**Hand-over after the visit to the garage-supply chain**

They want a hand-pumped hydraulic bottle jack, rated at 2 tonnes, to sell to drivers and small workshops. It will lift cars, light vans and garden machines, standing upright on firm, level ground. It is a cheap product that sits on the shelf beside other cheap jacks. They expect to take 50,000 a year.

What they need:

- The jacking points on their customers' vehicles lie between 185 and 225 mm off the ground. From any of these heights the jack must raise its full load by 100 mm in one go, without packing.
- It must work with the handle they already stock: a 20 mm tube, 450 mm long. One end has a slot 4.5 mm wide, for working the lowering control.
- At full load, no more than 300 N at the end of that handle, and no more than 30 full strokes for 100 mm of lift.
- It must refuse a load 25% above its rating, and the user must not be able to change that casually.
- Pumping on at the end of the lift must do no harm.
- It must hold the load while a wheel is changed, and let it down under control of the hand.
- At most 2.5 kg filled, without the handle. It has to stand in a 115 mm square in their boot tray.
- It works from -20 to +50 °C, in rain and road dirt, on the ISO VG 15 oil they stock.
- Their service desk wants to change worn seals and clean the valves without cutting anything open.

On our side: we are a forging and machining shop for garage tools. Dies and jigs pay at this volume, but we drill with stock-length drills only, and final assembly is by hand at benches.

---

### What 2 tonnes asks of the oil and the hand

The load is 2,000 kg, or 19.62 kN. The jack must refuse 125%, so I set its relief valve near 110%. Pumping then puts at most about 21.4 kN on the pressed parts.

The height range is the hard part. The jack must go under 185 mm, and also lift a load from 225 to 325 mm.

### Reaching 325 mm from under 185 mm

The lengths that don't lift are the base floor (17 mm), piston and seal (9), ram collar (12), ram guide (15), ram showing above it (9) and saddle (7). Together they take 69 mm.

| Option | At the brief's limits | Verdict |
|---|---|---|
| One long ram | 185 - 69 = 116 mm of stroke; 140 needed | too short |
| Second hydraulic stage inside the ram | in the ram's 15 mm bore, 19,620 N / 177 mm² = 111 MPa | needs a bigger jack and more seals |
| Ram plus a screw run up by hand to the load | 112 mm by oil, 51 mm by screw | chosen |

The jack is 181 mm high closed and 344 mm fully out.

### Bore and plunger

| Choice | Result | Verdict |
|---|---|---|
| Bore 22 mm | 52 MPa; the ram shrinks to about 18.4 mm and loses over half its bending strength | too slender |
| Bore 30 mm | 28 MPa, but 44% more oil and a wider tank for the same work | dearer |
| **Bore 25 mm** | 19,620 / 491 mm² = 40 MPa | chosen |
| Plunger 9 mm | 39 strokes per 100 mm | too slow |
| Plunger 13 mm | 5.3 kN x 26 / 450 = 307 N at the hand | too heavy |
| **Plunger 11 mm** | 3.8 kN x 26 / 450 = 219 N; 26 strokes | chosen |

The tank surrounds the cylinder. Between a 48.3 mm shell and the 35 mm cylinder there are 650 mm², over 111 mm below the filler hole: 72 ml, for 55 ml swept by the ram.

### Keeping the plunger straight

The handle socket turns on the plunger's pin, with its fulcrum 26 mm behind. About a fixed fulcrum, the plunger's pin would swing 26 x (1 - cos 51°) = 9.6 mm sideways. So the fulcrum rides on a 65 mm link that rocks on the base. The plunger meets the pump floor at the bottom. At the top the link leans on the barrel's rim, after 19.8 mm.

### Holding, lowering and refusing

Two 4 mm balls serve as inlet and outlet valves. Hollow screws keep them in their pockets and come out again for cleaning.

A screw clamps a 6 mm ball on the release port. Backing it off lets the load press oil into the tank. A throttle with a 0.5 mm hole, pressed in ahead of the ball, limits the speed. At 40 MPa the oil leaves it at about 303 m/s, and 0.7 x 0.196 mm² x 303 m/s = 42 ml/s, which lowers the ram at 85 mm/s. The bare 3 mm drilling has 36 times the area and would let the car fall. The strainer's 0.15 mm mesh keeps grit from the hole.

A 3 mm spring pin crosses a neck in the release screw and stops it after one turn. Without the pin, fewer than five turns would wind the screw right out. The pin's hole is drilled before the bore that it cuts into, and the bore is wider there, so the O-ring passes unharmed.

The relief valve taps the delivery way ahead of the outlet ball, so its opening can't drop the load. Its 3 mm ball seals on a 1.55 mm circle, 1.88 mm². A spring force of about 82 N opens it at 43.6 MPa, or 109%. The seat lies 34 mm deep, where a stock 1.2 mm drill can't reach, so it is a pressed insert. A cap covers the adjuster.

In the last two millimetres of lift the piston seal uncovers a 1 mm port to the tank. The ram's collar against the guide is only the backstop.

### Pieces and how we make them

| Piece | Material and process | What that asks of the shape |
|---|---|---|
| Base | S355, drop forged, milled, drilled in jigs | 5° draft, round corners, straight drillings, the cross ones plugged |
| Cylinder | S355 drawn tube, turned, honed | one through bore, ramps where the seal passes |
| Shell | S235 tube, 1.5 mm, top necked in a die | one wide arc at the shoulder |
| Pump barrel | S355, turned and reamed | foot bored wider, where welding shrinks it |
| Gland (ram guide) | 11SMnPb30 tube, turned | bore and thread in one chucking |
| Ram | C45 thick tube, quenched and tempered, turned, ground, hard chromed | plain ground lands |
| Extension screw | 23MnB4, headed, threaded, 35 HRC | tail that passes the nut |
| Plunger | C45, 48 HRC, ground | pin hole drilled before hardening |
| Piston head, ball keepers, plugs | C10C, cold headed | short, round shapes |
| Pins, follower | 23MnB4, cold headed, hardened | grooves cut or rolled before hardening |
| Socket, links | S355 sheet, 2.5 and 3 mm, progressive dies | one thickness, easy bends |
| Release screw, relief seat, throttle | C45, turned | screw: seal land larger than the thread; seat and throttle: short throat |
| Adjuster | 11SMnPb30, turned, broached | round pilot under the hexagon |
| Relief spring | spring steel, coiled | well clear of solid |
| Cup washer, cap, filler plug | PA6, TPE, NBR, moulded | no undercut but the filler plug's bead, which strips |

Bought: balls, O-rings, back-up ring, snap ring, strainer, rivet, pin clips and the release screw's two spring pins.

### Nothing is machined after welding

1. Plug the base's cross drillings. Weld on the barrel first, while the torch has room all round, then the cylinder.
2. Fit the strainer, weld on the shell, flush and paint.
3. Drop in the check balls and screw down their keepers. Press in the throttle.
4. Press in the relief seat. Fit the release ball and screw and drive in the stop pin, then fit the relief ball, follower, spring and adjuster.
5. Run the screw into the ram, snap on its stop ring from below, and press in the piston head with its seal and washer.
6. Slide in the ram. The gland passes over the 20 mm saddle and screws home.
7. Fit the plunger, links, socket and pins.
8. Fill, plug, set the relief valve on a rig and cap it.

### Check against the brief

| Target | Verdict |
|---|---|
| Carries 2,000 kg | To be tested. At relief pressure: cylinder foot 180 MPa hoop, ram wall 117, screw root 206. The socket under its 108 N m and the welds need a proof load |
| Points at 185 to 225 mm, raised 100 mm | Met: 181 mm closed, contact up to 232 mm, about 110 mm of lift before the port opens |
| 300 N at the handle | Met: 219 N before friction |
| 30 strokes per 100 mm | Met: just over 26, at 3.83 mm of lift each |
| Refuses 125%, not casually changed | Met: 109%, set on the rig and capped |
| Harmless end of lift | To be tested; the port spills the oil |
| Holds, and lowers by hand | To be tested. By the sum above, the throttle keeps full load to about 85 mm/s; the stop pin keeps the release screw in |
| Their handle | Tube: met, with a 20.5 mm socket bore. Slot: open. The 4 mm cross pin measures 4.4 to 4.6 mm before fitting, and its free ends can spring back to nearly that, too wide for the 4.5 mm slot. It needs a 3.5 mm spring pin and hole, at most 4.0 mm before fitting |
| 2.5 kg filled | Met: 2.15 kg plus about 0.07 kg of oil |
| 115 mm square | Met: about 97 x 94 mm |
| -20 to +50 °C, rain, dirt, VG 15 | To be tested |
| Serviceable | Met for seals and valves: gland, keepers and valve screws all unscrew, the release screw once its stop pin is driven out from below, and the piston's O-ring stretches over its head. A fine wire down the cylinder clears the throttle. The relief valve must then be set again on a rig, and the strainer stays sealed in the tank |
| 50,000 a year, cheap | Processes suit the volume; not costed |
| Stock-length drills, bench assembly | Drills: open. The ram's 15 mm bore runs 121 mm deep, past a stock drill's 114 mm flutes, so a trial must show that the chips clear, or it must be bored. The base's 4 mm delivery way runs 47 mm deep, past 43 mm flutes, and needs the same trial; if the chips jam, its plug seat must be drilled deeper. Assembly: steps 3 to 8 are bench work |

Limits and open points; the side-load test must be passed before the jack goes on sale:

- **Side load.** At full height, 5% of the rating sideways gives 981 N x 179 mm = 176 N m. That is 241 MPa in the ram, plus 107 MPa from the load, and tilt in the play adds more. This is near the yield of unhardened C45, so the jack is for upright loads only. But a car pushes sideways as it tilts on the way up, and could fall if the ram bends, so the ram is quenched and tempered before grinding, which lifts its yield to about 490 MPa. It still needs a side-load test at full height, play included. The screw is stressed more: 981 N x 63 mm on its 11.5 mm root is 414 MPa, plus 189 from the load, against a yield of about 900 at 35 HRC.
- **Release screw.** The throttle slows the empty jack too: with 150 N beyond the seals' friction, the ram takes about 15 s to push home, and longer in the cold. The speed under full load, and the stop pin under a hard twist of the handle, are to be tested.
- **Ram seal.** There is no separate wiper, so road dirt reaches the neck O-ring. The gland needs a wiper above it, unless the dirt test shows that the O-ring lasts.
- **Backstop.** If the port were blocked, 21.4 kN on 66 mm² of collar would be 323 MPa, near the yield of the gland's steel. The end-of-lift test must be run with the port blocked too; if the collar dents the gland, that needs a stronger steel.
- **Foot plate.** Its 5.5 mm corners can bend on uneven ground. On level ground the load passes straight down under the cylinder.
- **Shell seam.** Less than 7 mm separates shell and barrel, so the seam there is run in from either side. It holds no pressure.

design.py (build123d, millimetres) builds the pieces and their assembly, and ends with product, the parts list, where each made piece names the folder of its shop programs. Its other words: bodies: what moves as one, the first standing still; joins: how the copies of a body hold; joints: a tree, each at 0 in the pose drawn; after: joints that move first; holds_by: the pair that keeps a setting, or hand, or load; flexible: thin and springy; stops: copies that meet at the end of a range; loops: pins that close a linkage; springs: their two ends; order: each copy with the way it comes from, and how far; show: about six seconds of the product at work; set: formed after fitting; carries: the load of its use; yearly: how many are made in a year; spec: the ratings, loads, sizes and flows of such a product; lead: screwed in along its way. Part 1 of 2:

FILE: design.py
"""Hydraulic bottle jack, 2 tonnes, with ram and extension screw fully out; its loose pump handle is an accessory."""
import math

from build123d import *


RATED = 19620  # newtons
HEIGHT, STROKE, SCREW_TRAVEL = 344, 112, 51
PLAY = 0.06  # of sliding fits, off the shaft
SEAT_PLAY, TUBE_PLAY = 0.1, 0.4  # in welding seats: of turned feet, and of tube as drawn
DRILL_POINT = 118
BREAK, CHAMFER, LEAD_IN, LEAD_IN_ANGLE = 0.5, 0.7, 1.2, 30  # edges, thread starts, and ends that a seal passes
FINE_BREAK, RAMP_ANGLE = 0.3, 20  # edges of narrow faces, and steps that the piston's seal passes

# Base
PLATE_L, PLATE_W, PLATE_T, PLATE_R = 85, 83, 5.5, 8
DRAFT, EDGE_R, ROOT_R = 5, 1.5, 2
SEAT_D, SEAT_H, RIM_D, RIM_FOOT, RIM_TOP, RIM_R = 60, 17.5, 54, 19.5, 24.5, 3  # the rim is a forged lip that the shell's seam melts round; no weld bead is drawn
TANK_FLOOR, CYLINDER_FLOOR, PUMP_FLOOR = 19, 17, 20
PUMP_X, PUMP_Y = 39.5, 8
BOSS_END, BOSS_L, BOSS_W, BOSS_H, BOSS_R = 54, 44, 30, 22.5, 8
LAND_D, LAND_Z = 26, 21  # the boss is milled flat round the barrel, for its seam
LUG_Y, LUG_Z, LUG_END, LUG_H, LUG_W, LUG_FOOT, LUG_R = 32, 13, 43, 20, 6, 13, 4
FORK_SLOT, FORK_FLOOR, FORK_START = 6, 4.5, 22.5  # milled beside the lug
BLOCK_X, BLOCK_W, BLOCK_H, BLOCK_R, BLOCK_L = 2.5, 37, 11.5, 6, 30
VALVE_Y, VALVE_Z, VALVE_TILT = -38, 12.5, 10  # the valve bores fall toward the middle
RELEASE_X, OVERLOAD_X = -7, 9.5

# Oil ways and check valves
WAY_D, RISER_D, RISER_R, RISER_ASIDE = 4, 3, 20.5, 2  # risers lie outside the cylinder's weld bead
SUCTION_Y, SUCTION_Z, DELIVERY_Y = PUMP_Y + 2, 8, PUMP_Y - 4
DELIVERY_Z = VALVE_Z - (DELIVERY_Y - VALVE_Y) * math.tan(math.radians(VALVE_TILT))
OUTLET_X, DRAIN_Y = 7.5, -5
PLUG_D, PLUG_L = 5, 5  # welded in flush
STRAINER_D, STRAINER_L, STRAINER_IN, STRAINER_T, STRAINER_SLIT = 3.6, 12, 4, 0.4, 0.8  # its slotted ferrule springs into the riser
CHECK_BALL, POCKET_D, POCKET_DEPTH, THROAT_D = 4, 5.2, 7.7, 2.5
KEEPER_M, KEEPER_PITCH, KEEPER_L, KEEPER_D, KEEPER_HEAD = 6, 0.75, 3, 6.8, 1  # M6x0.75; the head passes straight down the barrel
KEEPER_AF, KEEPER_SOCKET, KEEPER_WAY, KEEPER_SLOT = 2.55, 2.2, 2.4, 1.2  # for a 2.5 mm key
KEEPER_BORE, KEEPER_DEPTH, KEEPER_THREAD = 7, 1.5, 6  # sunk, so that the plunger never caps the inlet

# Release valve; depths count from the valve face
STEM_D, STEM_OUT, CENTRE_D = 10, 12, 2
CROSS_PIN_AT, CROSS_PIN_LEAN = 8, 35
SPRING_PIN_D = 4  # nominal diameter: that of the drilled hole
SPRING_PIN_L = 20  # length
SPRING_PIN_WALL = 0.8  # wall thickness
SPRING_PIN_CHAMFER = 0.75  # length of the tapered ends
SPRING_PIN_SLOT = 0.48  # slot width, fitted
RELEASE_M, FINE_PITCH, RELEASE_BALL, NOSE_D = 8, 1, 6, 5  # M8x1
RELEASE_LAND, RELEASE_THREAD, RELEASE_DEPTH = 11, 17.5, 24
RELEASE_GROOVE_AT, RELEASE_SHOULDER, RELEASE_THREAD_END = 7, 10, 16
STOP_PIN_D, STOP_PIN_L, STOP_PIN_WALL, STOP_PIN_SLOT = 3, 20, 0.6, 0.4  # a spring pin that keeps the screw in
STOP_PIN_AT, STOP_PIN_ASIDE, STOP_NECK_D, STOP_NECK_L = 3.5, 4.7, 6, 5.5  # it crosses a neck of the stem, beside the axis
STOP_ROOM_D, STOP_ROOM = 11, 5.2  # the bore is wider there, so that the O-ring passes the pin's hole untouched
THROTTLE_D, THROTTLE_L, THROTTLE_DEPTH, THROTTLE_NOSE = 4, 4, 5, 3.4  # pressed into the riser from the cylinder's floor
THROTTLE_MOUTH, THROTTLE_WAY, THROTTLE_LAND = 2, 0.5, 1  # full load comes down at about 85 mm/s
STEM_GROOVE_W, STEM_GROOVE_DEPTH, RELIEF_W, MOUTH_LEAD = 2, 1.2, 1.5, 0.4
RELEASE_SEAL, ADJUSTER_SEAL = (7.5, 1.5), (9.5, 1.5)  # O-rings, bore and cord

# Overload valve
CAP_D, CAP_T, CAP_H, CAP_TIGHT, CAP_BARB, CAP_BARB_AT = 12, 1.2, 3, 0.08, 0.3, 1  # wall, height and barb
ADJUSTER_D, ADJUSTER_M, ADJUSTER_AT, ADJUSTER_HEAD, ADJUSTER_L = CAP_D, 10, 2.5, 4, 16.5  # M10x1
ADJUSTER_GROOVE_AT, KEY_AF, KEY_DEPTH, KEY_PILOT = 1, 4.05, 3, 4.2  # for a 4 mm key
OVERLOAD_LAND, OVERLOAD_THREAD, OVERLOAD_DEPTH = 7.7, 21.5, 32.5
INSERT_D, INSERT_L, INSERT_DEPTH, INSERT_TIGHT = 5, 6, 39.5, 0.025  # the ball's seat is pressed in, as no fine drill reaches so deep
INSERT_CONE, INSERT_NOSE, OVERLOAD_THROAT = 4, 4.2, 1.2
OVERLOAD_BALL, OVERLOAD_LIFT = 3, 1.2
FOLLOWER_D, FOLLOWER_T, FOLLOWER_STEM, DIMPLE = 8, 2, 4.6, 0.8
SPRING_D, SPRING_WIRE, SPRING_COILS, SPRING_PRELOAD = 8, 1.4, 4, 2.4  # opens at about 110% of the rating

# Cylinder and shell
CYLINDER_D, CYLINDER_TOP, CYLINDER_R = 35, 161.5, 2.5
BORE, FOOT_D, FOOT_L = 25, 32, 14  # the foot is turned down to leave room for its seam
MOUTH_D, MOUTH_L, UNDERCUT_D, UNDERCUT_W, VENT_D = 28.2, 4, 28.4, 3, 2  # above and below the gland's thread
BYPASS_D, BYPASS_SINK, BYPASS_W = 1, 0.15, 1.4
SHELL_D, SHELL_T, SHOULDER_Z, SHOULDER_R = 48.3, 1.5, 146.5, 14  # stock tube, wall
FILLER_D, FILLER_Z, FILLER_HEAD, FILLER_BEAD = 8, 134, 12, 10
FILLER_T, FILLER_NECK, FILLER_L, FILLER_SQUEEZE = 2, 1.8, 5, 1.2

# Gland: the ram's upper guide, seal holder and stop; its head is the neck
NECK_D, NECK_TOP = 30, 165
GLAND_M, GLAND_L, GLAND_SEAL, GLAND_GROOVE_AT = 28, 15, (25.5, 1.5), 1  # M28x1, whose crests clear the piston's seal
NECK_SEAL, NECK_GROOVE_D, NECK_GROOVE_W, NECK_GROOVE_AT = (21.2, 1.8), 24.3, 2.5, 2.5
SPANNER_PIN, SPANNER_DEPTH = 2.5, 2  # two holes for a face spanner
GLAND_Z = NECK_TOP - GLAND_L
UNDERCUT_Z = GLAND_Z + BREAK - UNDERCUT_W
VENT_Z = UNDERCUT_Z + UNDERCUT_W / 2

# Ram and extension screw
RAM_D, SADDLE_D, SADDLE_T, SADDLE_R = 21.5, 20, 7, 1.5
NOTCHES, NOTCH_W, NOTCH_DEPTH, SADDLE_TURN = 6, 2.5, 1, 50
SCREW_D, LEAD, SCREW_ROOT, FLANK, SHANK_L = 14, 2, 11.5, 15, 4  # Tr14x2
NUT_BORE, NUT_MAJOR, NUT_TOP, NUT_END, RAM_BORE = 12, 14.5, 5, 26, 15
SCREW_TIP, NUT_TIP = 0.7, 0.6  # widths at the bottom of the two thread grooves
TAIL_D, TAIL_L, TAIL_END, TAIL_CENTRE = 11.9, 4, 2.5, 4  # the tail passes the nut and then takes the stop ring
SNAP_D, SNAP_WIRE, SNAP_GAP, SNAP_GROOVE_R = 12, 1, 3, 0.6  # DIN 7993 A12
PISTON_D, PISTON_T, DISH_D, DISH_DEPTH = 24.5, 3, 20, 1
SPIGOT_D, PISTON_SEAL, PISTON_ROOM, CUP_H, CUP_LIP, CUP_PLAY = 20, (19.5, 3), 4, 2, 0.8, 0.2
SHANK_D, SHANK_H, TIGHT = 16, 9, 0.04  # the piston head's press fit, ground shank in reamed seat
GUIDE_PLAY = 0.1  # of collar and rod, before plating
RAM_TOP = HEIGHT - SADDLE_T - SCREW_TRAVEL
PISTON_Z = CYLINDER_FLOOR + STROKE
RAM_Z = PISTON_Z + PISTON_T + PISTON_ROOM + CUP_H
RAM_L = RAM_TOP - RAM_Z
GUIDE_H = GLAND_Z - RAM_Z
SPANNER_R = (NECK_D + RAM_D) / 4
BYPASS_Z = PISTON_Z + PISTON_T
SNAP_AT = SCREW_TRAVEL + NUT_END + SNAP_WIRE / 2 / math.sin(math.radians(DRILL_POINT / 2))  # the cone under the nut hoops the ring
SCREW_L = SNAP_AT + TAIL_END
THREAD_TURNS = math.ceil((SCREW_L - SHANK_L) / LEAD)

# Pump
BARREL_D, BARREL_TOP, PLUNGER_D, PLUNGER_EYE = 19, 68, 11, 7
BARREL_RELIEF_D, BARREL_RELIEF_L = 11.5, 12  # the bore is wider where the seam shrinks it
PUMP_SEAL, PUMP_GROOVE_D, PUMP_GROOVE_AT, PUMP_GROOVE_W, BACKUP_T, BACKUP_CUT = (7.8, 1.9), 8, BARREL_RELIEF_L + 2, 3.9, 1.25, 0.1  # JIS B 2401 P8
LINK_L, LINK_W, LINK_T, LINK_BEND_R, CRANK_AT, CRANK_ANGLE = 65, 16, 3, 6, 12.5, 16
CRANK = LUG_W / 2 + 0.2
PIN_D, PIN_HOLE, PIN_PITCH, PIN_HEAD_D, PIN_HEAD_T, PIN_BOSS_D, PIN_BOSS_H = 7, 7.2, 26, 10, 1.5, 8, 2.5
CLIP_D, CLIP_T, CLIP_GROOVE, CLIP_SLOT, CLIP_MOUTH = 12, 0.7, 6, 0.75, 5.2  # DIN 6799 6
PIN_END, END_PLAY = 2, 0.5
LINK_LEAN = math.asin((PUMP_Y + PIN_PITCH - LUG_Y) / LINK_L)
PIN_Z = LUG_Z + LINK_L * math.cos(LINK_LEAN)

# Socket, about the plunger's pin; its bore takes a 20 mm handle tube
SOCKET_BORE, SOCKET_T, SOCKET_RISE, SOCKET_FRONT, BACK_SLANT = 20.5, 2.5, 22.5, -33, 19
CHEEK_DROP, CHEEK_NOTCH, NOTCH_FLANK, CHEEK_R = 8, 5, 10, 6
STEP_R, BLEND_R = 8, 4
STOP_Y, STOP_D, STOP_H = 21, 3, 1.5  # a dimple in the far wall that the handle's end seats against
TAB_GAP, PLUNGER_GAP, LINK_GAP = 0.04, PLUNGER_D + 0.5, 2 * LINK_T + 0.5
FRONT_STEP, REAR_STEP = (-18.5, -11.5), (13.5, 19)
RIVET_D, RIVET_HOLE, RIVET_Y, RIVET_Z, RIVET_HEAD, RIVET_HEAD_T = 5, 5.2, -27, -1.5, 11, 2.5
RIVET_BORE, STAR_D, STAR_T, STAR_POINTS, STAR_SLIT = 3.5, 8, 0.75, 6, 0.8
PLUNGER_GRIP, LINK_GRIP, FOOT_GRIP = PLUNGER_GAP + 2 * SOCKET_T, LINK_GAP + 2 * SOCKET_T, 2 * (CRANK + LINK_T)

UP = (Align.CENTER, Align.CENTER, Align.MIN)
VALVE_OUT = Vector(0, -1, 0).rotate(Axis.X, -VALVE_TILT)
DOWN, LEFT = Vector(0, 0, -1), Vector(-1, 0, 0)


def tan(degrees):
    return math.tan(math.radians(degrees))


def point_length(d):
    return d / 2 / tan(DRILL_POINT / 2)


def seated(ball, bore, throat):
    """How far past the end of a drilled bore the centre of a ball lies on the drill's cone."""
    half = math.radians(DRILL_POINT / 2)
    if ball * math.cos(half) > throat:
        return point_length(bore) - ball / 2 / math.sin(half)
    return point_length(bore - throat) - math.sqrt(ball**2 - throat**2) / 2


def valve(x, depth=0):
    """A plane square to a valve bore, its z pointing out."""
    return Plane(Vector(x, VALVE_Y, VALVE_Z) - VALVE_OUT * depth, x_dir=(1, 0, 0), z_dir=VALVE_OUT)


def turned(*outline):
    """A solid of revolution about z from (diameter, z) corners."""
    with BuildPart() as body:
        with BuildSketch(Plane.XZ):
            Polygon(*[(d / 2, z) for d, z in outline], align=None)
        revolve(axis=Axis.Z)
    return body.part


def drilled(at, along, d, depth):
    return Plane(at, z_dir=along).location * turned((0, -2), (d, -2), (d, depth), (0, depth + point_length(d)))


def thread_groove(root, mouth, tip):
    """One right-hand turn of a trapezoidal groove, from its root diameter to its mouth."""
    wide = tip + abs(mouth - root) * tan(FLANK)
    with BuildPart() as groove:
        with BuildLine():
            path = Helix(LEAD, LEAD, root / 2)
        with BuildSketch(Plane.XZ):
            Polygon((root / 2, -tip / 2), (mouth / 2, -wide / 2), (mouth / 2, wide / 2), (root / 2, tip / 2), align=None)
        sweep(path=path, is_frenet=True)
    return groove.part


CHECK_DROP = POCKET_DEPTH + seated(CHECK_BALL, POCKET_D, THROAT_D)
CHECK_LIFT = CHECK_DROP - math.sqrt(CHECK_BALL**2 - KEEPER_WAY**2) / 2 - KEEPER_DEPTH - KEEPER_L
CHECK_VALVES = [Vector(PUMP_X, SUCTION_Y, PUMP_FLOOR), Vector(OUTLET_X, DELIVERY_Y, CYLINDER_FLOOR)]  # inlet, outlet
RELEASE_BALL_AT = RELEASE_DEPTH + seated(RELEASE_BALL, RELEASE_M - FINE_PITCH, RISER_D)
STOP_PLACE = Plane(valve(RELEASE_X + STOP_PIN_ASIDE, STOP_PIN_AT).origin, x_dir=(1, 0, 0), z_dir=valve(RELEASE_X).y_dir)
THROTTLE_AT = THROTTLE_DEPTH + point_length(THROTTLE_D - THROTTLE_NOSE) - THROTTLE_L
INSERT_AT = INSERT_DEPTH + point_length(INSERT_D - INSERT_NOSE) - INSERT_L
OVERLOAD_BALL_AT = INSERT_AT + seated(OVERLOAD_BALL, INSERT_CONE, OVERLOAD_THROAT)
FOLLOWER_AT = OVERLOAD_BALL_AT - OVERLOAD_BALL / 2 / math.sin(math.radians(DRILL_POINT / 2)) + DIMPLE
SPRING_L = FOLLOWER_AT - FOLLOWER_T - ADJUSTER_AT - ADJUSTER_L
SUCTION_X = math.sqrt(RISER_R**2 - SUCTION_Y**2)
PLUG_SEATS = [Vector(BOSS_END - z * tan(DRAFT), y, z) for y, z in ((SUCTION_Y, SUCTION_Z), (DELIVERY_Y, DELIVERY_Z))]


def depth_at(y):
    return (y - VALVE_Y) / -VALVE_OUT.Y


def riser(x, y, floor):
    """An upright hole from a floor down to the axis of a valve bore."""
    return Vector(x, y, floor), RISER_D, floor - valve(x, depth_at(y)).origin.Z


# Welding seats of shell, cylinder and barrel: x, y, diameter, floor
TUBE_SEATS = [(0, 0, SHELL_D + TUBE_PLAY, TANK_FLOOR), (0, 0, FOOT_D + SEAT_PLAY, CYLINDER_FLOOR), (PUMP_X, PUMP_Y, BARREL_D + SEAT_PLAY, PUMP_FLOOR)]
# Upright holes: mouth, diameter, depth
UPRIGHT_HOLES = [
    *[(at, POCKET_D, POCKET_DEPTH) for at in CHECK_VALVES],
    *[(at, THROAT_D, at.Z - z) for at, z in zip(CHECK_VALVES, (SUCTION_Z, DELIVERY_Z))],
    (Vector(SUCTION_X, SUCTION_Y, TANK_FLOOR), RISER_D, TANK_FLOOR - SUCTION_Z),
    (Vector(PUMP_X, DELIVERY_Y, PUMP_FLOOR), RISER_D, PUMP_FLOOR - DELIVERY_Z),
    riser(RELEASE_X, DRAIN_Y, CYLINDER_FLOOR),
    (Vector(RELEASE_X, DRAIN_Y, CYLINDER_FLOOR), THROTTLE_D, THROTTLE_DEPTH),
    *[riser(x, -math.sqrt(RISER_R**2 - x**2), TANK_FLOOR) for x in (RELEASE_X - RISER_ASIDE, OVERLOAD_X + RISER_ASIDE)],
]
# Suction and delivery ways with their plug seats: mouth, diameter, depth
CROSS_HOLES = [
    *[(at, PLUG_D, PLUG_L) for at in PLUG_SEATS],
    *[(at, WAY_D, at.X - x + 1) for at, x in zip(PLUG_SEATS, (SUCTION_X, OUTLET_X))],
]
# Valve bores: x, land diameter and depth, thread and its depth, chamber depth, throat diameter and depth
VALVE_BORES = [
    (RELEASE_X, STEM_D, RELEASE_LAND, RELEASE_M, RELEASE_THREAD, RELEASE_DEPTH, RISER_D, depth_at(DRAIN_Y) + 1),
    (OVERLOAD_X, ADJUSTER_D, OVERLOAD_LAND, ADJUSTER_M, OVERLOAD_THREAD, OVERLOAD_DEPTH, WAY_D, depth_at(DELIVERY_Y)),
]


def make_forging():
    with BuildPart() as plate:
        with BuildSketch():
            RectangleRounded(PLATE_L, PLATE_W, PLATE_R)
        extrude(amount=PLATE_T, taper=DRAFT)
        fillet(plate.edges().group_by(Axis.Z)[-1], EDGE_R)
    with BuildPart() as seat:
        with BuildSketch(Plane.XZ) as section:
            Polygon((0, 0), (SEAT_D / 2, 0), (SEAT_D / 2 - SEAT_H * tan(DRAFT), SEAT_H), (RIM_D / 2, RIM_FOOT),
                    (RIM_D / 2 - (RIM_TOP - RIM_FOOT) * tan(DRAFT), RIM_TOP), (0, RIM_TOP), align=None)
            fillet(section.vertices().filter_by_position(Axis.Y, SEAT_H, RIM_FOOT), RIM_R)
            fillet(section.vertices().group_by(Axis.Y)[-1].sort_by(Axis.X)[-1], ROOT_R)
        revolve(axis=Axis.Z)
    with BuildPart() as boss:
        with BuildSketch(), Locations((BOSS_END - BOSS_L / 2, PUMP_Y)):
            RectangleRounded(BOSS_L, BOSS_W, BOSS_R)
        extrude(amount=BOSS_H, taper=DRAFT)
        fillet(boss.edges().group_by(Axis.Z)[-1], RIM_R)
    with BuildPart() as block:
        with BuildSketch(valve(BLOCK_X)) as face:
            with Locations((0, BLOCK_H)):
                Trapezoid(BLOCK_W, 2 * BLOCK_H, 90 - DRAFT, align=(Align.CENTER, Align.MAX))
            fillet(face.vertices().group_by(Axis.Y)[-1], BLOCK_R)
        extrude(amount=-BLOCK_L)
        fillet(block.faces().sort_by(Axis.Y)[0].edges().sort_by(Axis.Z)[1:], EDGE_R)
        split(bisect_by=Plane.XY.offset(PLATE_T / 2))
    with BuildPart() as lug:
        with BuildSketch(), Locations((PUMP_X, (PUMP_Y + LUG_END) / 2)):
            RectangleRounded(LUG_FOOT, LUG_END - PUMP_Y, LUG_R)
        extrude(amount=LUG_H, taper=DRAFT)
        fillet(lug.edges().group_by(Axis.Z)[-1], EDGE_R)
    with BuildPart() as forging:
        add(plate.part)
        for feature in (seat, boss, block, lug):
            before = forging.part
            add(feature.part)
            seams = new_edges(before, feature.part, combined=forging.part)
            fillet(seams.filter_by(lambda edge: edge.center().Z > 0.1), ROOT_R)
        fillet(forging.edges().group_by(Axis.Z)[0], EDGE_R)
    return forging.part

def make_base():
    with BuildPart() as base:
        add(make_forging())
        for x, y, d, floor in TUBE_SEATS:
            with Locations((x, y, floor)):
                Cylinder(d / 2, RIM_TOP, align=UP, mode=Mode.SUBTRACT)
        with BuildSketch(Plane.XY.offset(LAND_Z)), Locations((PUMP_X + LAND_D / 2, PUMP_Y)):
            SlotCenterToCenter(LAND_D, LAND_D)
        extrude(amount=RIM_TOP, mode=Mode.SUBTRACT)
        with BuildSketch(Plane.XY.offset(FORK_FLOOR)):  # room for the link's fork on both sides of the lug
            with Locations((PUMP_X, FORK_START + LUG_END / 2)), GridLocations(LUG_W + FORK_SLOT, 0, 2, 1):
                SlotCenterToCenter(LUG_END, FORK_SLOT, rotation=90)
        extrude(amount=RIM_TOP, mode=Mode.SUBTRACT)
        with Locations(Plane((PUMP_X, LUG_Y, LUG_Z), z_dir=LEFT)):
            Cylinder(PIN_HOLE / 2, LUG_FOOT, mode=Mode.SUBTRACT)
        for d, depth in ((KEEPER_BORE, KEEPER_DEPTH), (KEEPER_M, KEEPER_THREAD)):
            with Locations(*[at + DOWN * depth for at in CHECK_VALVES]):
                Cylinder(d / 2, depth, align=UP, mode=Mode.SUBTRACT)
        for along, holes in ((DOWN, UPRIGHT_HOLES), (LEFT, CROSS_HOLES)):
            for at, d, depth in holes:
                add(drilled(at, along, d, depth), mode=Mode.SUBTRACT)
        for x, land_d, land, m, thread, depth, throat_d, throat in VALVE_BORES:
            for d, length in ((land_d, land), (m - FINE_PITCH, depth), (throat_d, throat)):
                add(drilled(valve(x).origin, -VALVE_OUT, d, length), mode=Mode.SUBTRACT)
            with Locations(valve(x, thread)):
                Cylinder(m / 2, thread, align=UP, mode=Mode.SUBTRACT)
            with Locations(valve(x, MOUTH_LEAD)):  # lead-in for the O-ring
                Cone(land_d / 2, land_d / 2 + 2 * MOUTH_LEAD, 2 * MOUTH_LEAD, align=UP, mode=Mode.SUBTRACT)
        add(drilled(valve(OVERLOAD_X).origin, -VALVE_OUT, INSERT_D, INSERT_DEPTH), mode=Mode.SUBTRACT)
        with Locations(valve(RELEASE_X, STOP_ROOM)):
            Cylinder(STOP_ROOM_D / 2, 2 * STOP_ROOM, align=UP, mode=Mode.SUBTRACT)
        with Locations(valve(RELEASE_X, STOP_ROOM + 2 * MOUTH_LEAD)):  # lead-in for the O-ring
            Cone(STEM_D / 2, STOP_ROOM_D / 2, 2 * MOUTH_LEAD, align=UP, mode=Mode.SUBTRACT)
        with Locations(STOP_PLACE):  # right through, so that a drift from below drives the pin out
            Cylinder(STOP_PIN_D / 2, 2 * RIM_TOP, mode=Mode.SUBTRACT)
    return base.part


def make_plug():
    with BuildPart() as plug:
        Cylinder((PLUG_D - PLAY) / 2, PLUG_L, align=UP)
        chamfer(plug.edges().group_by(Axis.Z)[0], BREAK)
    return plug.part


def mouth_outline(thread):
    """Corners of the cylinder's mouth down to its bore, as heights in the jack: seal land, thread, undercut and ramp."""
    land, minor, ramp = CYLINDER_TOP - MOUTH_L, GLAND_M - FINE_PITCH, (GLAND_M - FINE_PITCH - BORE) / 2 / tan(RAMP_ANGLE)
    undercut = [(UNDERCUT_D, UNDERCUT_Z + UNDERCUT_W), (UNDERCUT_D, UNDERCUT_Z)] if thread > minor else []
    return [(MOUTH_D + 2 * CHAMFER * tan(LEAD_IN_ANGLE), CYLINDER_TOP), (MOUTH_D, CYLINDER_TOP - CHAMFER), (MOUTH_D, land),
            (thread, land - (MOUTH_D - thread) / 2), (thread, UNDERCUT_Z + UNDERCUT_W), *undercut, (minor, UNDERCUT_Z), (BORE, UNDERCUT_Z - ramp)]


def bypass_outline(bore=BORE):
    floor = BORE + 2 * BYPASS_SINK
    half = BYPASS_W / 2 + (floor - bore) / 2 / tan(RAMP_ANGLE)
    return [(bore, BYPASS_Z + half), (floor, BYPASS_Z + BYPASS_W / 2), (floor, BYPASS_Z - BYPASS_W / 2), (bore, BYPASS_Z - half)]

def make_cylinder():
    inside = [(d, z - CYLINDER_FLOOR) for d, z in mouth_outline(GLAND_M) + bypass_outline()]
    with BuildPart() as cylinder:
        add(turned(*inside, (BORE, 0), (FOOT_D, 0), (FOOT_D, FOOT_L), (CYLINDER_D, FOOT_L + CYLINDER_D - FOOT_D), (CYLINDER_D, CYLINDER_TOP - CYLINDER_FLOOR)))
        fillet(cylinder.edges().group_by(Axis.Z)[-1].sort_by(SortBy.RADIUS)[-1], CYLINDER_R)
        for d, z in ((VENT_D, VENT_Z), (BYPASS_D, BYPASS_Z)):
            with Locations(Plane((0, 0, z - CYLINDER_FLOOR), z_dir=(0, -1, 0))):
                Cylinder(d / 2, CYLINDER_D, align=UP, mode=Mode.SUBTRACT)
    return cylinder.part


def make_gland():
    """Its head bears on z = 0."""
    top, foot, root = NECK_TOP - CYLINDER_TOP, GLAND_Z - CYLINDER_TOP, MOUTH_D - 2 * STEM_GROOVE_DEPTH
    groove, seal = -GLAND_GROOVE_AT - STEM_GROOVE_W, foot + NECK_GROOVE_AT
    with BuildPart() as gland:
        add(turned((RAM_D, top), (NECK_D, top), (NECK_D, 0), (GLAND_M, 0), (GLAND_M, -GLAND_GROOVE_AT), (root, -GLAND_GROOVE_AT), (root, groove),
                   (GLAND_M, groove), (GLAND_M, foot + CHAMFER), (GLAND_M - 2 * CHAMFER, foot), (RAM_D + 2 * BREAK, foot), (RAM_D, foot + BREAK),
                   (RAM_D, seal), (NECK_GROOVE_D, seal), (NECK_GROOVE_D, seal + NECK_GROOVE_W), (RAM_D, seal + NECK_GROOVE_W)))
        chamfer(gland.edges().group_by(Axis.Z)[-1], FINE_BREAK)
        for side in (-1, 1):
            add(drilled((0, side * SPANNER_R, top), DOWN, SPANNER_PIN, SPANNER_DEPTH), mode=Mode.SUBTRACT)
    return gland.part


def make_shell():
    """A tube whose top is closed in along one arc until it meets the cylinder."""
    centre, inner = (SHELL_D / 2 - SHOULDER_R, SHOULDER_Z - TANK_FLOOR), SHOULDER_R - SHELL_T
    closed = math.degrees(math.acos(((CYLINDER_D + TUBE_PLAY) / 2 - centre[0]) / inner))
    with BuildPart() as shell:
        with BuildSketch(Plane.XZ):
            with BuildLine():
                outside, inside = CenterArc(centre, SHOULDER_R, 0, closed), CenterArc(centre, inner, 0, closed)
                Line(outside @ 1, inside @ 1)
                Polyline(outside @ 0, (SHELL_D / 2, 0), (SHELL_D / 2 - SHELL_T, 0), inside @ 0)
            make_face()
        revolve(axis=Axis.Z)
        with Locations(Plane((0, 0, FILLER_Z - TANK_FLOOR), z_dir=(0, 1, 0))):
            Cylinder(FILLER_D / 2, SHELL_D, align=UP, mode=Mode.SUBTRACT)
    return shell.part


def make_filler_plug():
    neck = FILLER_D + FILLER_SQUEEZE
    return turned((0, FILLER_T), (FILLER_HEAD - 2 * BREAK, FILLER_T), (FILLER_HEAD, FILLER_T - BREAK), (FILLER_HEAD, 0), (neck, 0),
                  (neck, -FILLER_NECK), (FILLER_BEAD, -FILLER_NECK - BREAK), (FILLER_D - 1, -FILLER_L), (0, -FILLER_L))


def make_barrel():
    top = BARREL_TOP - PUMP_FLOOR
    return turned((PLUNGER_D, BARREL_RELIEF_L), (BARREL_RELIEF_D, BARREL_RELIEF_L - BREAK), (BARREL_RELIEF_D, 0), (BARREL_D, 0), (BARREL_D, top - BREAK),
                  (BARREL_D - 2 * BREAK, top), (PLUNGER_D + 2 * LEAD_IN * tan(LEAD_IN_ANGLE), top), (PLUNGER_D, top - LEAD_IN))


def make_ram():
    guide, rod, nut_end = BORE - GUIDE_PLAY, RAM_D - GUIDE_PLAY, RAM_L - NUT_END
    with BuildPart() as ram:
        add(turned((SHANK_D, 0), (guide - 2 * FINE_BREAK, 0), (guide, BREAK), (guide, GUIDE_H - FINE_BREAK), (guide - 2 * FINE_BREAK, GUIDE_H), (rod, GUIDE_H),
                   (rod, RAM_L - LEAD_IN), (rod - 2 * LEAD_IN * tan(LEAD_IN_ANGLE), RAM_L), (RAM_BORE, RAM_L), (RAM_BORE, RAM_L - NUT_TOP),
                   (NUT_BORE, RAM_L - NUT_TOP), (NUT_BORE, nut_end), (RAM_BORE, nut_end - point_length(RAM_BORE - NUT_BORE)),
                   (RAM_BORE, SHANK_H + 1), (SHANK_D, SHANK_H + 1)))
        first = RAM_L + SCREW_TRAVEL - SHANK_L - LEAD / 2  # half a lead off the screw's groove
        with Locations(*[(0, 0, z) for k in range(SCREW_TRAVEL) if nut_end - 2 * LEAD < (z := first - k * LEAD) < RAM_L - NUT_TOP + LEAD]):
            add(thread_groove(NUT_MAJOR, NUT_BORE - 0.4, NUT_TIP), mode=Mode.SUBTRACT)
    return ram.part


def screw_outline():
    tail, centre = TAIL_L - SCREW_L, TAIL_CENTRE / 2 / tan(LEAD_IN_ANGLE)
    return [(0, SADDLE_T), (SADDLE_D, SADDLE_T), (SADDLE_D, BREAK), (SADDLE_D - 2 * BREAK, 0), (SCREW_D, 0), (SCREW_D, tail + LEAD), (TAIL_D, tail),
            (TAIL_D, LEAD_IN - SCREW_L), (TAIL_D - 2 * LEAD_IN * tan(LEAD_IN_ANGLE), -SCREW_L), (TAIL_CENTRE, -SCREW_L), (0, centre - SCREW_L)]


def make_screw():
    with BuildPart() as screw:
        add(turned(*screw_outline()))
        fillet(screw.edges().filter_by(GeomType.CIRCLE).group_by(Axis.Z)[-1], SADDLE_R)
        with BuildSketch(Plane.XY.offset(SADDLE_T)), PolarLocations(0, NOTCHES // 2, angular_range=180):
            Rectangle(SADDLE_D + 2, NOTCH_W)
        extrude(amount=-NOTCH_DEPTH, mode=Mode.SUBTRACT)
        with Locations((0, 0, -SNAP_AT)):
            Torus((SNAP_D - SNAP_WIRE) / 2 + SNAP_GROOVE_R, SNAP_GROOVE_R, mode=Mode.SUBTRACT)
        with Locations(*[(0, 0, -SHANK_L - k * LEAD) for k in range(1, THREAD_TURNS + 1)]):
            add(thread_groove(SCREW_ROOT, SCREW_D + 0.4, SCREW_TIP), mode=Mode.SUBTRACT)
    return screw.part


def piston_outline(stock=0):
    shoulder, spigot, shank = RAM_Z - PISTON_Z, SPIGOT_D + stock, SHANK_D + TIGHT + stock
    return [(0, DISH_DEPTH), (DISH_D - 2 * DISH_DEPTH, DISH_DEPTH), (DISH_D, 0), (PISTON_D - 2 * BREAK, 0), (PISTON_D, BREAK), (PISTON_D, PISTON_T),
            (spigot, PISTON_T), (spigot, shoulder), (shank, shoulder), (shank, shoulder + SHANK_H - LEAD_IN - stock),
            (shank - stock - 2 * LEAD_IN * tan(LEAD_IN_ANGLE), shoulder + SHANK_H), (0, shoulder + SHANK_H)]


def make_piston():
    return turned(*piston_outline())


def make_cup_washer():
    inner, outer = SPIGOT_D + CUP_PLAY, BORE - CUP_PLAY
    return turned((inner, 0), (outer - 3 * CUP_LIP, 0), (outer - CUP_LIP, -CUP_LIP), (outer, -CUP_LIP), (outer, CUP_H), (inner, CUP_H))


def ring(inner, outer, height):
    with BuildPart() as body:
        with BuildSketch():
            Circle(outer / 2)
            Circle(inner / 2, mode=Mode.SUBTRACT)
        extrude(amount=height)
    return body.part


def make_plunger():
    d, eye = PLUNGER_D - PLAY, PIN_Z - PUMP_FLOOR
    top, groove_end = eye + PLUNGER_EYE, PUMP_GROOVE_AT + PUMP_GROOVE_W
    with BuildPart() as plunger:
        add(turned((0, 0), (d - 2 * BREAK, 0), (d, BREAK), (d, PUMP_GROOVE_AT), (PUMP_GROOVE_D, PUMP_GROOVE_AT), (PUMP_GROOVE_D, groove_end),
                   (d, groove_end), (d, top - BREAK), (d - 2 * BREAK, top), (0, top)))
        with Locations(Plane((0, 0, eye), z_dir=LEFT)):
            Cylinder(PIN_HOLE / 2, PLUNGER_D, mode=Mode.SUBTRACT)
    return plunger.part


def make_keyhole(wall):
    """The socket's tube and the room between its cheeks, grown by a wall."""
    front, back = SOCKET_FRONT - 1, PIN_PITCH + LINK_W
    gaps = [(TAB_GAP, front), (TAB_GAP, FRONT_STEP[0]), (PLUNGER_GAP, FRONT_STEP[1]), (PLUNGER_GAP, REAR_STEP[0]), (LINK_GAP, REAR_STEP[1]), (LINK_GAP, back)]
    with BuildPart() as keyhole:
        with BuildSketch(Plane.XY.offset(SOCKET_RISE)):
            with BuildLine():
                cheek = FilletPolyline(*[(gap / 2 + wall, y) for gap, y in gaps], radius=STEP_R)
                Polyline(cheek @ 0, (0, front), (0, back), cheek @ 1)
            make_face()
            mirror(about=Plane.YZ)
        extrude(amount=-SOCKET_RISE - CHEEK_DROP - 1)
        with BuildSketch(Plane.XZ.offset(-front)), Locations((0, SOCKET_RISE)):
            Circle(SOCKET_BORE / 2 + wall)
        extrude(amount=front - back)
        necks = keyhole.edges().filter_by_position(Axis.Z, 0, SOCKET_RISE - 1).filter_by(lambda edge: edge.bounding_box().size.Y > 0.1)
        fillet(necks, BLEND_R + SOCKET_T - wall)
    return keyhole.part


def make_socket_outline():
    """The socket as seen from the side."""
    height = SOCKET_RISE + SOCKET_BORE + CHEEK_DROP
    heel, notch = PIN_PITCH + CHEEK_DROP / tan(45 - BACK_SLANT / 2), FRONT_STEP[1]
    with BuildSketch() as outline:
        Polygon((SOCKET_FRONT, -CHEEK_DROP), (notch - NOTCH_FLANK, -CHEEK_DROP), (notch, -CHEEK_NOTCH), (notch + NOTCH_FLANK, -CHEEK_DROP), (heel, -CHEEK_DROP),
                (heel - height * tan(BACK_SLANT), height - CHEEK_DROP), (SOCKET_FRONT, height - CHEEK_DROP), align=None)
        fillet(outline.vertices().sort_by(Axis.X)[-1], CHEEK_DROP)
        fillet(outline.vertices().filter_by(lambda corner: corner.Y < 0 and corner.X < 0), CHEEK_R)
        with Locations((0, 0), (PIN_PITCH, 0)):
            Circle(PIN_HOLE / 2, mode=Mode.SUBTRACT)
        with Locations((RIVET_Y, RIVET_Z)):
            Circle(RIVET_HOLE / 2, mode=Mode.SUBTRACT)
    return outline.sketch


def make_socket():
    with BuildPart() as socket:
        add(make_keyhole(SOCKET_T))
        add(make_keyhole(0), mode=Mode.SUBTRACT)
        with BuildSketch(Plane.YZ):
            add(make_socket_outline())
        extrude(amount=SOCKET_BORE, both=True, mode=Mode.INTERSECT)
        for wall, mode in ((0, Mode.ADD), (SOCKET_T, Mode.SUBTRACT)):
            with Locations(Plane((STOP_H - SOCKET_BORE / 2 - wall, STOP_Y, SOCKET_RISE), z_dir=LEFT)):
                Cone(STOP_D / 2, STOP_D / 2 + STOP_H + 1, STOP_H + 1, align=UP, mode=mode)
    return socket.part


def make_link():
    """One of two strips that lie back to back on x = 0."""
    knee, skew = CRANK_AT + CRANK / tan(CRANK_ANGLE), LINK_T / 2
    with BuildPart() as link:
        with BuildSketch(Plane.XZ):
            with BuildLine():
                FilletPolyline((CRANK + skew, -LINK_W), (CRANK + skew, CRANK_AT), (skew, knee), (skew, LINK_L + LINK_W), radius=LINK_BEND_R + skew)
                offset(amount=skew)
            make_face()
        extrude(amount=LINK_W, both=True)
        with BuildSketch(Plane.YZ), Locations((0, LINK_L / 2)):
            SlotCenterToCenter(LINK_L, LINK_W, rotation=90)
            with GridLocations(0, LINK_L, 1, 2):
                Circle(PIN_HOLE / 2, mode=Mode.SUBTRACT)
        extrude(amount=LINK_W, both=True, mode=Mode.INTERSECT)
    return link.part


def pin_outline(grip, boss, groove=True):
    clip, end = -grip - END_PLAY, -grip - END_PLAY - CLIP_SLOT - PIN_END
    head = [(0, PIN_HEAD_T + boss), (PIN_BOSS_D - 2 * BREAK, PIN_HEAD_T + boss), (PIN_BOSS_D, PIN_HEAD_T + boss - BREAK), (PIN_BOSS_D, PIN_HEAD_T)] if boss else [(0, PIN_HEAD_T)]
    slot = [(PIN_D, clip), (CLIP_GROOVE, clip), (CLIP_GROOVE, clip - CLIP_SLOT), (PIN_D, clip - CLIP_SLOT)] if groove else []
    return [*head, (PIN_HEAD_D - 2 * BREAK, PIN_HEAD_T), (PIN_HEAD_D, PIN_HEAD_T - BREAK), (PIN_HEAD_D, 0), (PIN_D, 0), *slot,
            (PIN_D, end + BREAK), (PIN_D - 2 * BREAK, end), (0, end)]


def make_plunger_pin():
    return turned(*pin_outline(PLUNGER_GRIP, PIN_BOSS_H))


def make_link_pin():
    return turned(*pin_outline(LINK_GRIP, PIN_BOSS_H))


def make_foot_pin():
    return turned(*pin_outline(FOOT_GRIP, 0))


def valve_screw(head_d, top, groove, shoulder, m, end):
    """Corners of a sealed screw from its top to its thread's end; depths count down from z = 0."""
    d, root, relief = head_d - PLAY, head_d - 2 * STEM_GROOVE_DEPTH, m - 1.5 * FINE_PITCH
    return [(d - 2 * BREAK, top), (d, top - BREAK), (d, -groove), (root, -groove), (root, -groove - STEM_GROOVE_W), (d, -groove - STEM_GROOVE_W),
            (d, -shoulder), (relief, -shoulder), (relief, -shoulder - RELIEF_W), (m, -shoulder - RELIEF_W), (m, CHAMFER - end), (m - 2 * CHAMFER, -end)]

def make_release_screw():
    tip = RELEASE_BALL / 2 - RELEASE_BALL_AT
    with BuildPart() as screw:
        add(turned((0, STEM_OUT - CENTRE_D / 2), (CENTRE_D, STEM_OUT), *valve_screw(STEM_D, STEM_OUT, RELEASE_GROOVE_AT, RELEASE_SHOULDER, RELEASE_M, RELEASE_THREAD_END),
                   (NOSE_D, -RELEASE_THREAD_END), (NOSE_D, tip), (0, tip)))
        with Locations(Plane.XZ.shift_origin((0, 0, CROSS_PIN_AT))):
            Cylinder(SPRING_PIN_D / 2, STEM_D, mode=Mode.SUBTRACT)
        with Locations((0, 0, -STOP_PIN_AT - STOP_PIN_D / 2 - FINE_PITCH)):  # the stop pin lets the screw out by one turn
            add(ring(STOP_NECK_D, STEM_D, STOP_NECK_L), mode=Mode.SUBTRACT)
    return screw.part


def make_adjuster():
    with BuildPart() as adjuster:
        add(turned((0, 0), *valve_screw(ADJUSTER_D, 0, ADJUSTER_GROOVE_AT, ADJUSTER_HEAD, ADJUSTER_M, ADJUSTER_L), (0, -ADJUSTER_L)))
        add(drilled((0, 0, 0), DOWN, KEY_PILOT, KEY_DEPTH + 1), mode=Mode.SUBTRACT)
        with BuildSketch():
            RegularPolygon(KEY_AF / 2, 6, major_radius=False)
        extrude(amount=-KEY_DEPTH, mode=Mode.SUBTRACT)
    return adjuster.part


def follower_outline():
    top = FOLLOWER_T + SPRING_L - OVERLOAD_LIFT  # the stem meets the adjuster at full lift
    return [(0, DIMPLE), (2 * DIMPLE * tan(DRILL_POINT / 2), 0), (FOLLOWER_D - 2 * BREAK, 0), (FOLLOWER_D, BREAK), (FOLLOWER_D, FOLLOWER_T),
            (FOLLOWER_STEM, FOLLOWER_T), (FOLLOWER_STEM, top - BREAK), (FOLLOWER_STEM - 2 * BREAK, top), (0, top)]


def make_follower():
    return turned(*follower_outline())


def make_spring():
    return ring(SPRING_D - 2 * SPRING_WIRE, SPRING_D, SPRING_L)


def make_cap():
    d, inner = CAP_D + CAP_TIGHT, CAP_D - 2 * CAP_T
    barb = [(d, CAP_BARB_AT + CAP_BARB), (CAP_D + 2 * CAP_BARB, CAP_BARB_AT), (CAP_D - BREAK, 0)]
    return turned((0, CAP_H), (d - 2 * BREAK, CAP_H), (d, CAP_H - BREAK), *barb, (inner, 0),
                  (inner - 2 * (CAP_H - CAP_T) * tan(1), CAP_H - CAP_T), (0, CAP_H - CAP_T))


def keeper_outline(shank=KEEPER_M):
    return [(0, KEEPER_HEAD), (KEEPER_D, KEEPER_HEAD), (KEEPER_D, 0), (shank, 0), (shank, BREAK - KEEPER_L), (KEEPER_M - 2 * BREAK, -KEEPER_L), (0, -KEEPER_L)]


def make_keeper():
    """A hollow screw over a check ball; the slot across its tip passes oil round the lifted ball."""
    with BuildPart() as keeper:
        add(turned(*keeper_outline()))
        Cylinder(KEEPER_WAY / 2, 2 * KEEPER_L, mode=Mode.SUBTRACT)
        with BuildSketch(Plane.XY.offset(KEEPER_HEAD)):
            RegularPolygon(KEEPER_AF / 2, 6, major_radius=False)
        extrude(amount=-KEEPER_SOCKET, mode=Mode.SUBTRACT)
        with Locations((0, 0, -KEEPER_L)):
            Box(KEEPER_D, KEEPER_SLOT, KEEPER_SLOT, align=UP, mode=Mode.SUBTRACT)
    return keeper.part


def make_overload_seat():
    d = INSERT_D + INSERT_TIGHT
    return turned((INSERT_CONE, 0), (d, 0), (d, CHAMFER - INSERT_L), (INSERT_NOSE, -INSERT_L), (OVERLOAD_THROAT, -INSERT_L),
                  (OVERLOAD_THROAT, -point_length(INSERT_CONE - OVERLOAD_THROAT)))


def make_throttle():
    d, land = THROTTLE_D + INSERT_TIGHT, THROTTLE_LAND - THROTTLE_L
    return turned((THROTTLE_MOUTH, 0), (d, 0), (d, CHAMFER - THROTTLE_L), (THROTTLE_NOSE, -THROTTLE_L), (THROTTLE_WAY, -THROTTLE_L),
                  (THROTTLE_WAY, land), (THROTTLE_MOUTH, land + point_length(THROTTLE_MOUTH - THROTTLE_WAY)))


# Bought parts
def make_ball(d):
    with BuildPart() as ball:
        Sphere(d / 2)
    return ball.part


def make_o_ring(bore, cord):
    with BuildPart() as o_ring:
        Torus((bore + cord) / 2, cord / 2)
    return o_ring.part


def make_snap_ring():
    gap = math.degrees(2 * math.asin(SNAP_GAP / SNAP_D))
    with BuildPart() as snap:
        Torus(SNAP_D / 2, SNAP_WIRE / 2, major_angle=360 - gap, rotation=(0, 0, gap / 2))
    return snap.part


def make_strainer():
    inner = RISER_D - 2 * STRAINER_T
    with BuildPart() as strainer:
        add(turned((0, STRAINER_L), (STRAINER_D, STRAINER_L), (STRAINER_D, 0), (inner, 0), (inner, STRAINER_L - STRAINER_T), (0, STRAINER_L - STRAINER_T)))
        with Locations((0, 0, -STRAINER_IN)):
            add(slit_ring(inner, RISER_D, STRAINER_IN, STRAINER_T))
        with Locations((0, 0, 1)), PolarLocations(0, 2, angular_range=180):
            Box(2 * STRAINER_D, STRAINER_SLIT, STRAINER_L - 2, align=UP, mode=Mode.SUBTRACT)
    return strainer.part


def slit_ring(inner, outer, height, slit):
    with BuildPart() as body:
        add(ring(inner, outer, height))
        Box(slit, outer, height, align=(Align.CENTER, Align.MAX, Align.MIN), mode=Mode.SUBTRACT)
    return body.part

def make_spring_pin_pin():
    with BuildPart() as pin:
        with Locations((0, 0, -SPRING_PIN_L / 2)):
            Cylinder(SPRING_PIN_D / 2, SPRING_PIN_L)
            chamfer(pin.edges().filter_by(GeomType.CIRCLE), SPRING_PIN_CHAMFER, 0.5 * SPRING_PIN_WALL)
            Cylinder(SPRING_PIN_D / 2 - SPRING_PIN_WALL, SPRING_PIN_L, mode=Mode.SUBTRACT)
        with Locations((0, -SPRING_PIN_D / 2, -SPRING_PIN_L / 2)):
            Box(SPRING_PIN_SLOT, SPRING_PIN_D, SPRING_PIN_L, mode=Mode.SUBTRACT)
    return pin.part


def make_rivet():
    """As set: its hollow end is split to a star on z = 0; the truss head is drawn flat"""
    grip = TAB_GAP + 2 * SOCKET_T
    with BuildPart() as rivet:
        add(turned((0, -SOCKET_T / 2), (RIVET_BORE, 0), (RIVET_D, STAR_T), (STAR_D - STAR_T, STAR_T), (STAR_D, 0), (RIVET_D, 0),
                   (RIVET_D, -grip), (RIVET_HEAD, -grip), (RIVET_HEAD, -grip - RIVET_HEAD_T), (0, -grip - RIVET_HEAD_T)))
        fillet(rivet.edges().group_by(Axis.Z)[0], RIVET_HEAD_T / 2)
        with PolarLocations(0, STAR_POINTS // 2, angular_range=180):
            Box(2 * STAR_D, STAR_SLIT, STAR_T, align=UP, mode=Mode.SUBTRACT)
    return rivet.part


def across(x, y, z):
    """A place on a pivot, x from the pump's middle plane, with its z toward +x."""
    return Plane((PUMP_X + x, y, z), x_dir=(0, 1, 0), z_dir=(1, 0, 0)).location


PIVOTS = [(PLUNGER_GRIP, PUMP_Y, PIN_Z), (LINK_GRIP, PUMP_Y + PIN_PITCH, PIN_Z), (FOOT_GRIP, LUG_Y, LUG_Z)]

if __name__ == "__main__":
    plug, keeper, check_ball = make_plug(), make_keeper(), make_ball(CHECK_BALL)
    link, clip = make_link(), slit_ring(CLIP_GROOVE, CLIP_D, CLIP_T, CLIP_MOUTH)
    link_place = Location((PUMP_X, LUG_Y, LUG_Z), (-math.degrees(LINK_LEAN), 0, 0))
    release_place = valve(RELEASE_X).location * Rot(Z=-CROSS_PIN_LEAN)
    pin_places = [across(grip / 2, y, z) for grip, y, z in PIVOTS]
    assembly = Compound(children=[
        Location() * make_base(),  # Base-1
        *[Plane(at + LEFT * PLUG_L, z_dir=-LEFT).location * plug for at in PLUG_SEATS],  # Plug
        Location((0, 0, CYLINDER_FLOOR)) * make_cylinder(),  # Cylinder-1
        Location((SUCTION_X, SUCTION_Y, TANK_FLOOR)) * make_strainer(),  # Strainer-1
        Location((0, 0, TANK_FLOOR)) * make_shell(),  # Shell-1
        Location((0, SHELL_D / 2, FILLER_Z), (-90, 0, 0)) * make_filler_plug(),  # Filler plug-1
        Location((PUMP_X, PUMP_Y, PUMP_FLOOR)) * make_barrel(),  # Barrel-1
        *[Location(at + DOWN * CHECK_DROP) * check_ball for at in CHECK_VALVES],  # Check ball
        *[Location(at + DOWN * KEEPER_DEPTH) * keeper for at in CHECK_VALVES],  # Ball keeper
        valve(RELEASE_X, RELEASE_BALL_AT).location * make_ball(RELEASE_BALL),  # Release ball-1
        release_place * make_release_screw(),  # Release screw-1
        release_place * Location((0, -SPRING_PIN_L / 2, CROSS_PIN_AT), (90, 0, 90)) * make_spring_pin_pin(),  # Cross pin-1
        STOP_PLACE.location * Location((0, 0, -STOP_PIN_L / 2)) * slit_ring(STOP_PIN_D - 2 * STOP_PIN_WALL, STOP_PIN_D, STOP_PIN_L, STOP_PIN_SLOT),  # Stop pin-1
        Location((RELEASE_X, DRAIN_Y, CYLINDER_FLOOR - THROTTLE_AT)) * make_throttle(),  # Throttle-1
        valve(RELEASE_X, RELEASE_GROOVE_AT + STEM_GROOVE_W / 2).location * make_o_ring(*RELEASE_SEAL),  # Release O-ring-1
        valve(OVERLOAD_X, INSERT_AT).location * make_overload_seat(),  # Overload seat-1
        valve(OVERLOAD_X, OVERLOAD_BALL_AT).location * make_ball(OVERLOAD_BALL),  # Overload ball-1
        valve(OVERLOAD_X, FOLLOWER_AT).location * make_follower(),  # Follower-1
        valve(OVERLOAD_X, FOLLOWER_AT - FOLLOWER_T).location * make_spring(),  # Overload spring-1
        valve(OVERLOAD_X, ADJUSTER_AT).location * make_adjuster(),  # Adjuster-1
        valve(OVERLOAD_X, ADJUSTER_AT + ADJUSTER_GROOVE_AT + STEM_GROOVE_W / 2).location * make_o_ring(*ADJUSTER_SEAL),  # Adjuster O-ring-1
        valve(OVERLOAD_X, ADJUSTER_AT).location * make_cap(),  # Tamper cap-1
        Location((0, 0, RAM_Z), (0, 0, SADDLE_TURN)) * make_ram(),  # Ram-1
        Location((0, 0, HEIGHT - SADDLE_T), (0, 0, SADDLE_TURN)) * make_screw(),  # Extension screw-1
        Location((0, 0, HEIGHT - SADDLE_T - SNAP_AT)) * make_snap_ring(),  # Screw stop ring-1
        Location((0, 0, PISTON_Z)) * make_piston(),  # Piston head-1
        Location((0, 0, PISTON_Z + PISTON_T + PISTON_ROOM / 2)) * make_o_ring(*PISTON_SEAL),  # Piston O-ring-1
        Location((0, 0, RAM_Z - CUP_H)) * make_cup_washer(),  # Cup washer-1
        Location((0, 0, CYLINDER_TOP)) * make_gland(),  # Gland-1
        Location((0, 0, CYLINDER_TOP - GLAND_GROOVE_AT - STEM_GROOVE_W / 2)) * make_o_ring(*GLAND_SEAL),  # Gland O-ring-1
        Location((0, 0, GLAND_Z + NECK_GROOVE_AT + NECK_GROOVE_W / 2)) * make_o_ring(*NECK_SEAL),  # Neck O-ring-1
        Location((PUMP_X, PUMP_Y, PUMP_FLOOR)) * make_plunger(),  # Plunger-1
        Location((PUMP_X, PUMP_Y, PUMP_FLOOR + PUMP_GROOVE_AT + (PUMP_GROOVE_W - BACKUP_T) / 2)) * make_o_ring(*PUMP_SEAL),  # Plunger O-ring-1
        Location((PUMP_X, PUMP_Y, PUMP_FLOOR + PUMP_GROOVE_AT + PUMP_GROOVE_W - BACKUP_T)) * slit_ring(PUMP_GROOVE_D, PLUNGER_D - PLAY, BACKUP_T, BACKUP_CUT),  # Back-up ring-1
        Location((PUMP_X, PUMP_Y, PIN_Z)) * make_socket(),  # Socket-1
        across(TAB_GAP / 2 + SOCKET_T, PUMP_Y + RIVET_Y, PIN_Z + RIVET_Z) * make_rivet(),  # Rivet-1
        *[link_place * Rot(Z=turn) * link for turn in (0, 180)],  # Link
        pin_places[0] * make_plunger_pin(),  # Plunger pin-1
        pin_places[1] * make_link_pin(),  # Link pin-1
        pin_places[2] * make_foot_pin(),  # Foot pin-1
        *[across(-grip / 2 - END_PLAY - CLIP_SLOT, y, z) * clip for grip, y, z in PIVOTS],  # Pin clip
    ])

# The upstroke ends where the link leans on the barrel's rim
RIM_AHEAD, RIM_ABOVE = LUG_Y - PUMP_Y - BARREL_D / 2, BARREL_TOP - BREAK - LUG_Z
LINK_STOP = math.atan2(RIM_AHEAD, RIM_ABOVE) - math.asin(LINK_W / 2 / math.hypot(RIM_AHEAD, RIM_ABOVE))
PUMP_SWING = math.degrees(math.acos((LUG_Y - LINK_L * math.sin(LINK_STOP) - PUMP_Y) / PIN_PITCH))
PUMP_STROKE = LUG_Z + LINK_L * math.cos(LINK_STOP) + PIN_PITCH * math.sin(math.radians(PUMP_SWING)) - PIN_Z
AREA_RATIO = (BORE / PLUNGER_D) ** 2
BAR = 10 * RATED / (math.pi * BORE**2 / 4)
SCREW_TURNS, RELEASE_OPEN = 360 * SCREW_TRAVEL / LEAD, 360
MIDWAY = {"pump": PUMP_SWING / 2, "lift": -STROKE / 2}
Z, X = [0, 0, 1], [1, 0, 0]
IN_TANK, IN_PUMP, IN_CYLINDER = [0, RISER_R, TANK_FLOOR + 20], [PUMP_X, PUMP_Y, PUMP_FLOOR + 3], [0, 0, CYLINDER_FLOOR + 5]


def made(folder, material, finish="black paint", **more):
    return {"folder": folder, "material": material, "finish": finish, **more}


def o_ring(bore, cord):
    return {"bought": f"ORING {bore}x{cord}", "material": "rubber NBR"}


def thread(male, d, start, end, pitch=FINE_PITCH):
    return {"male": male, "d": d, "pitch": pitch, "from": start, "to": end}


product = {
    "name": "Hydraulic bottle jack, 2 tonnes",
    "yearly": 50000,
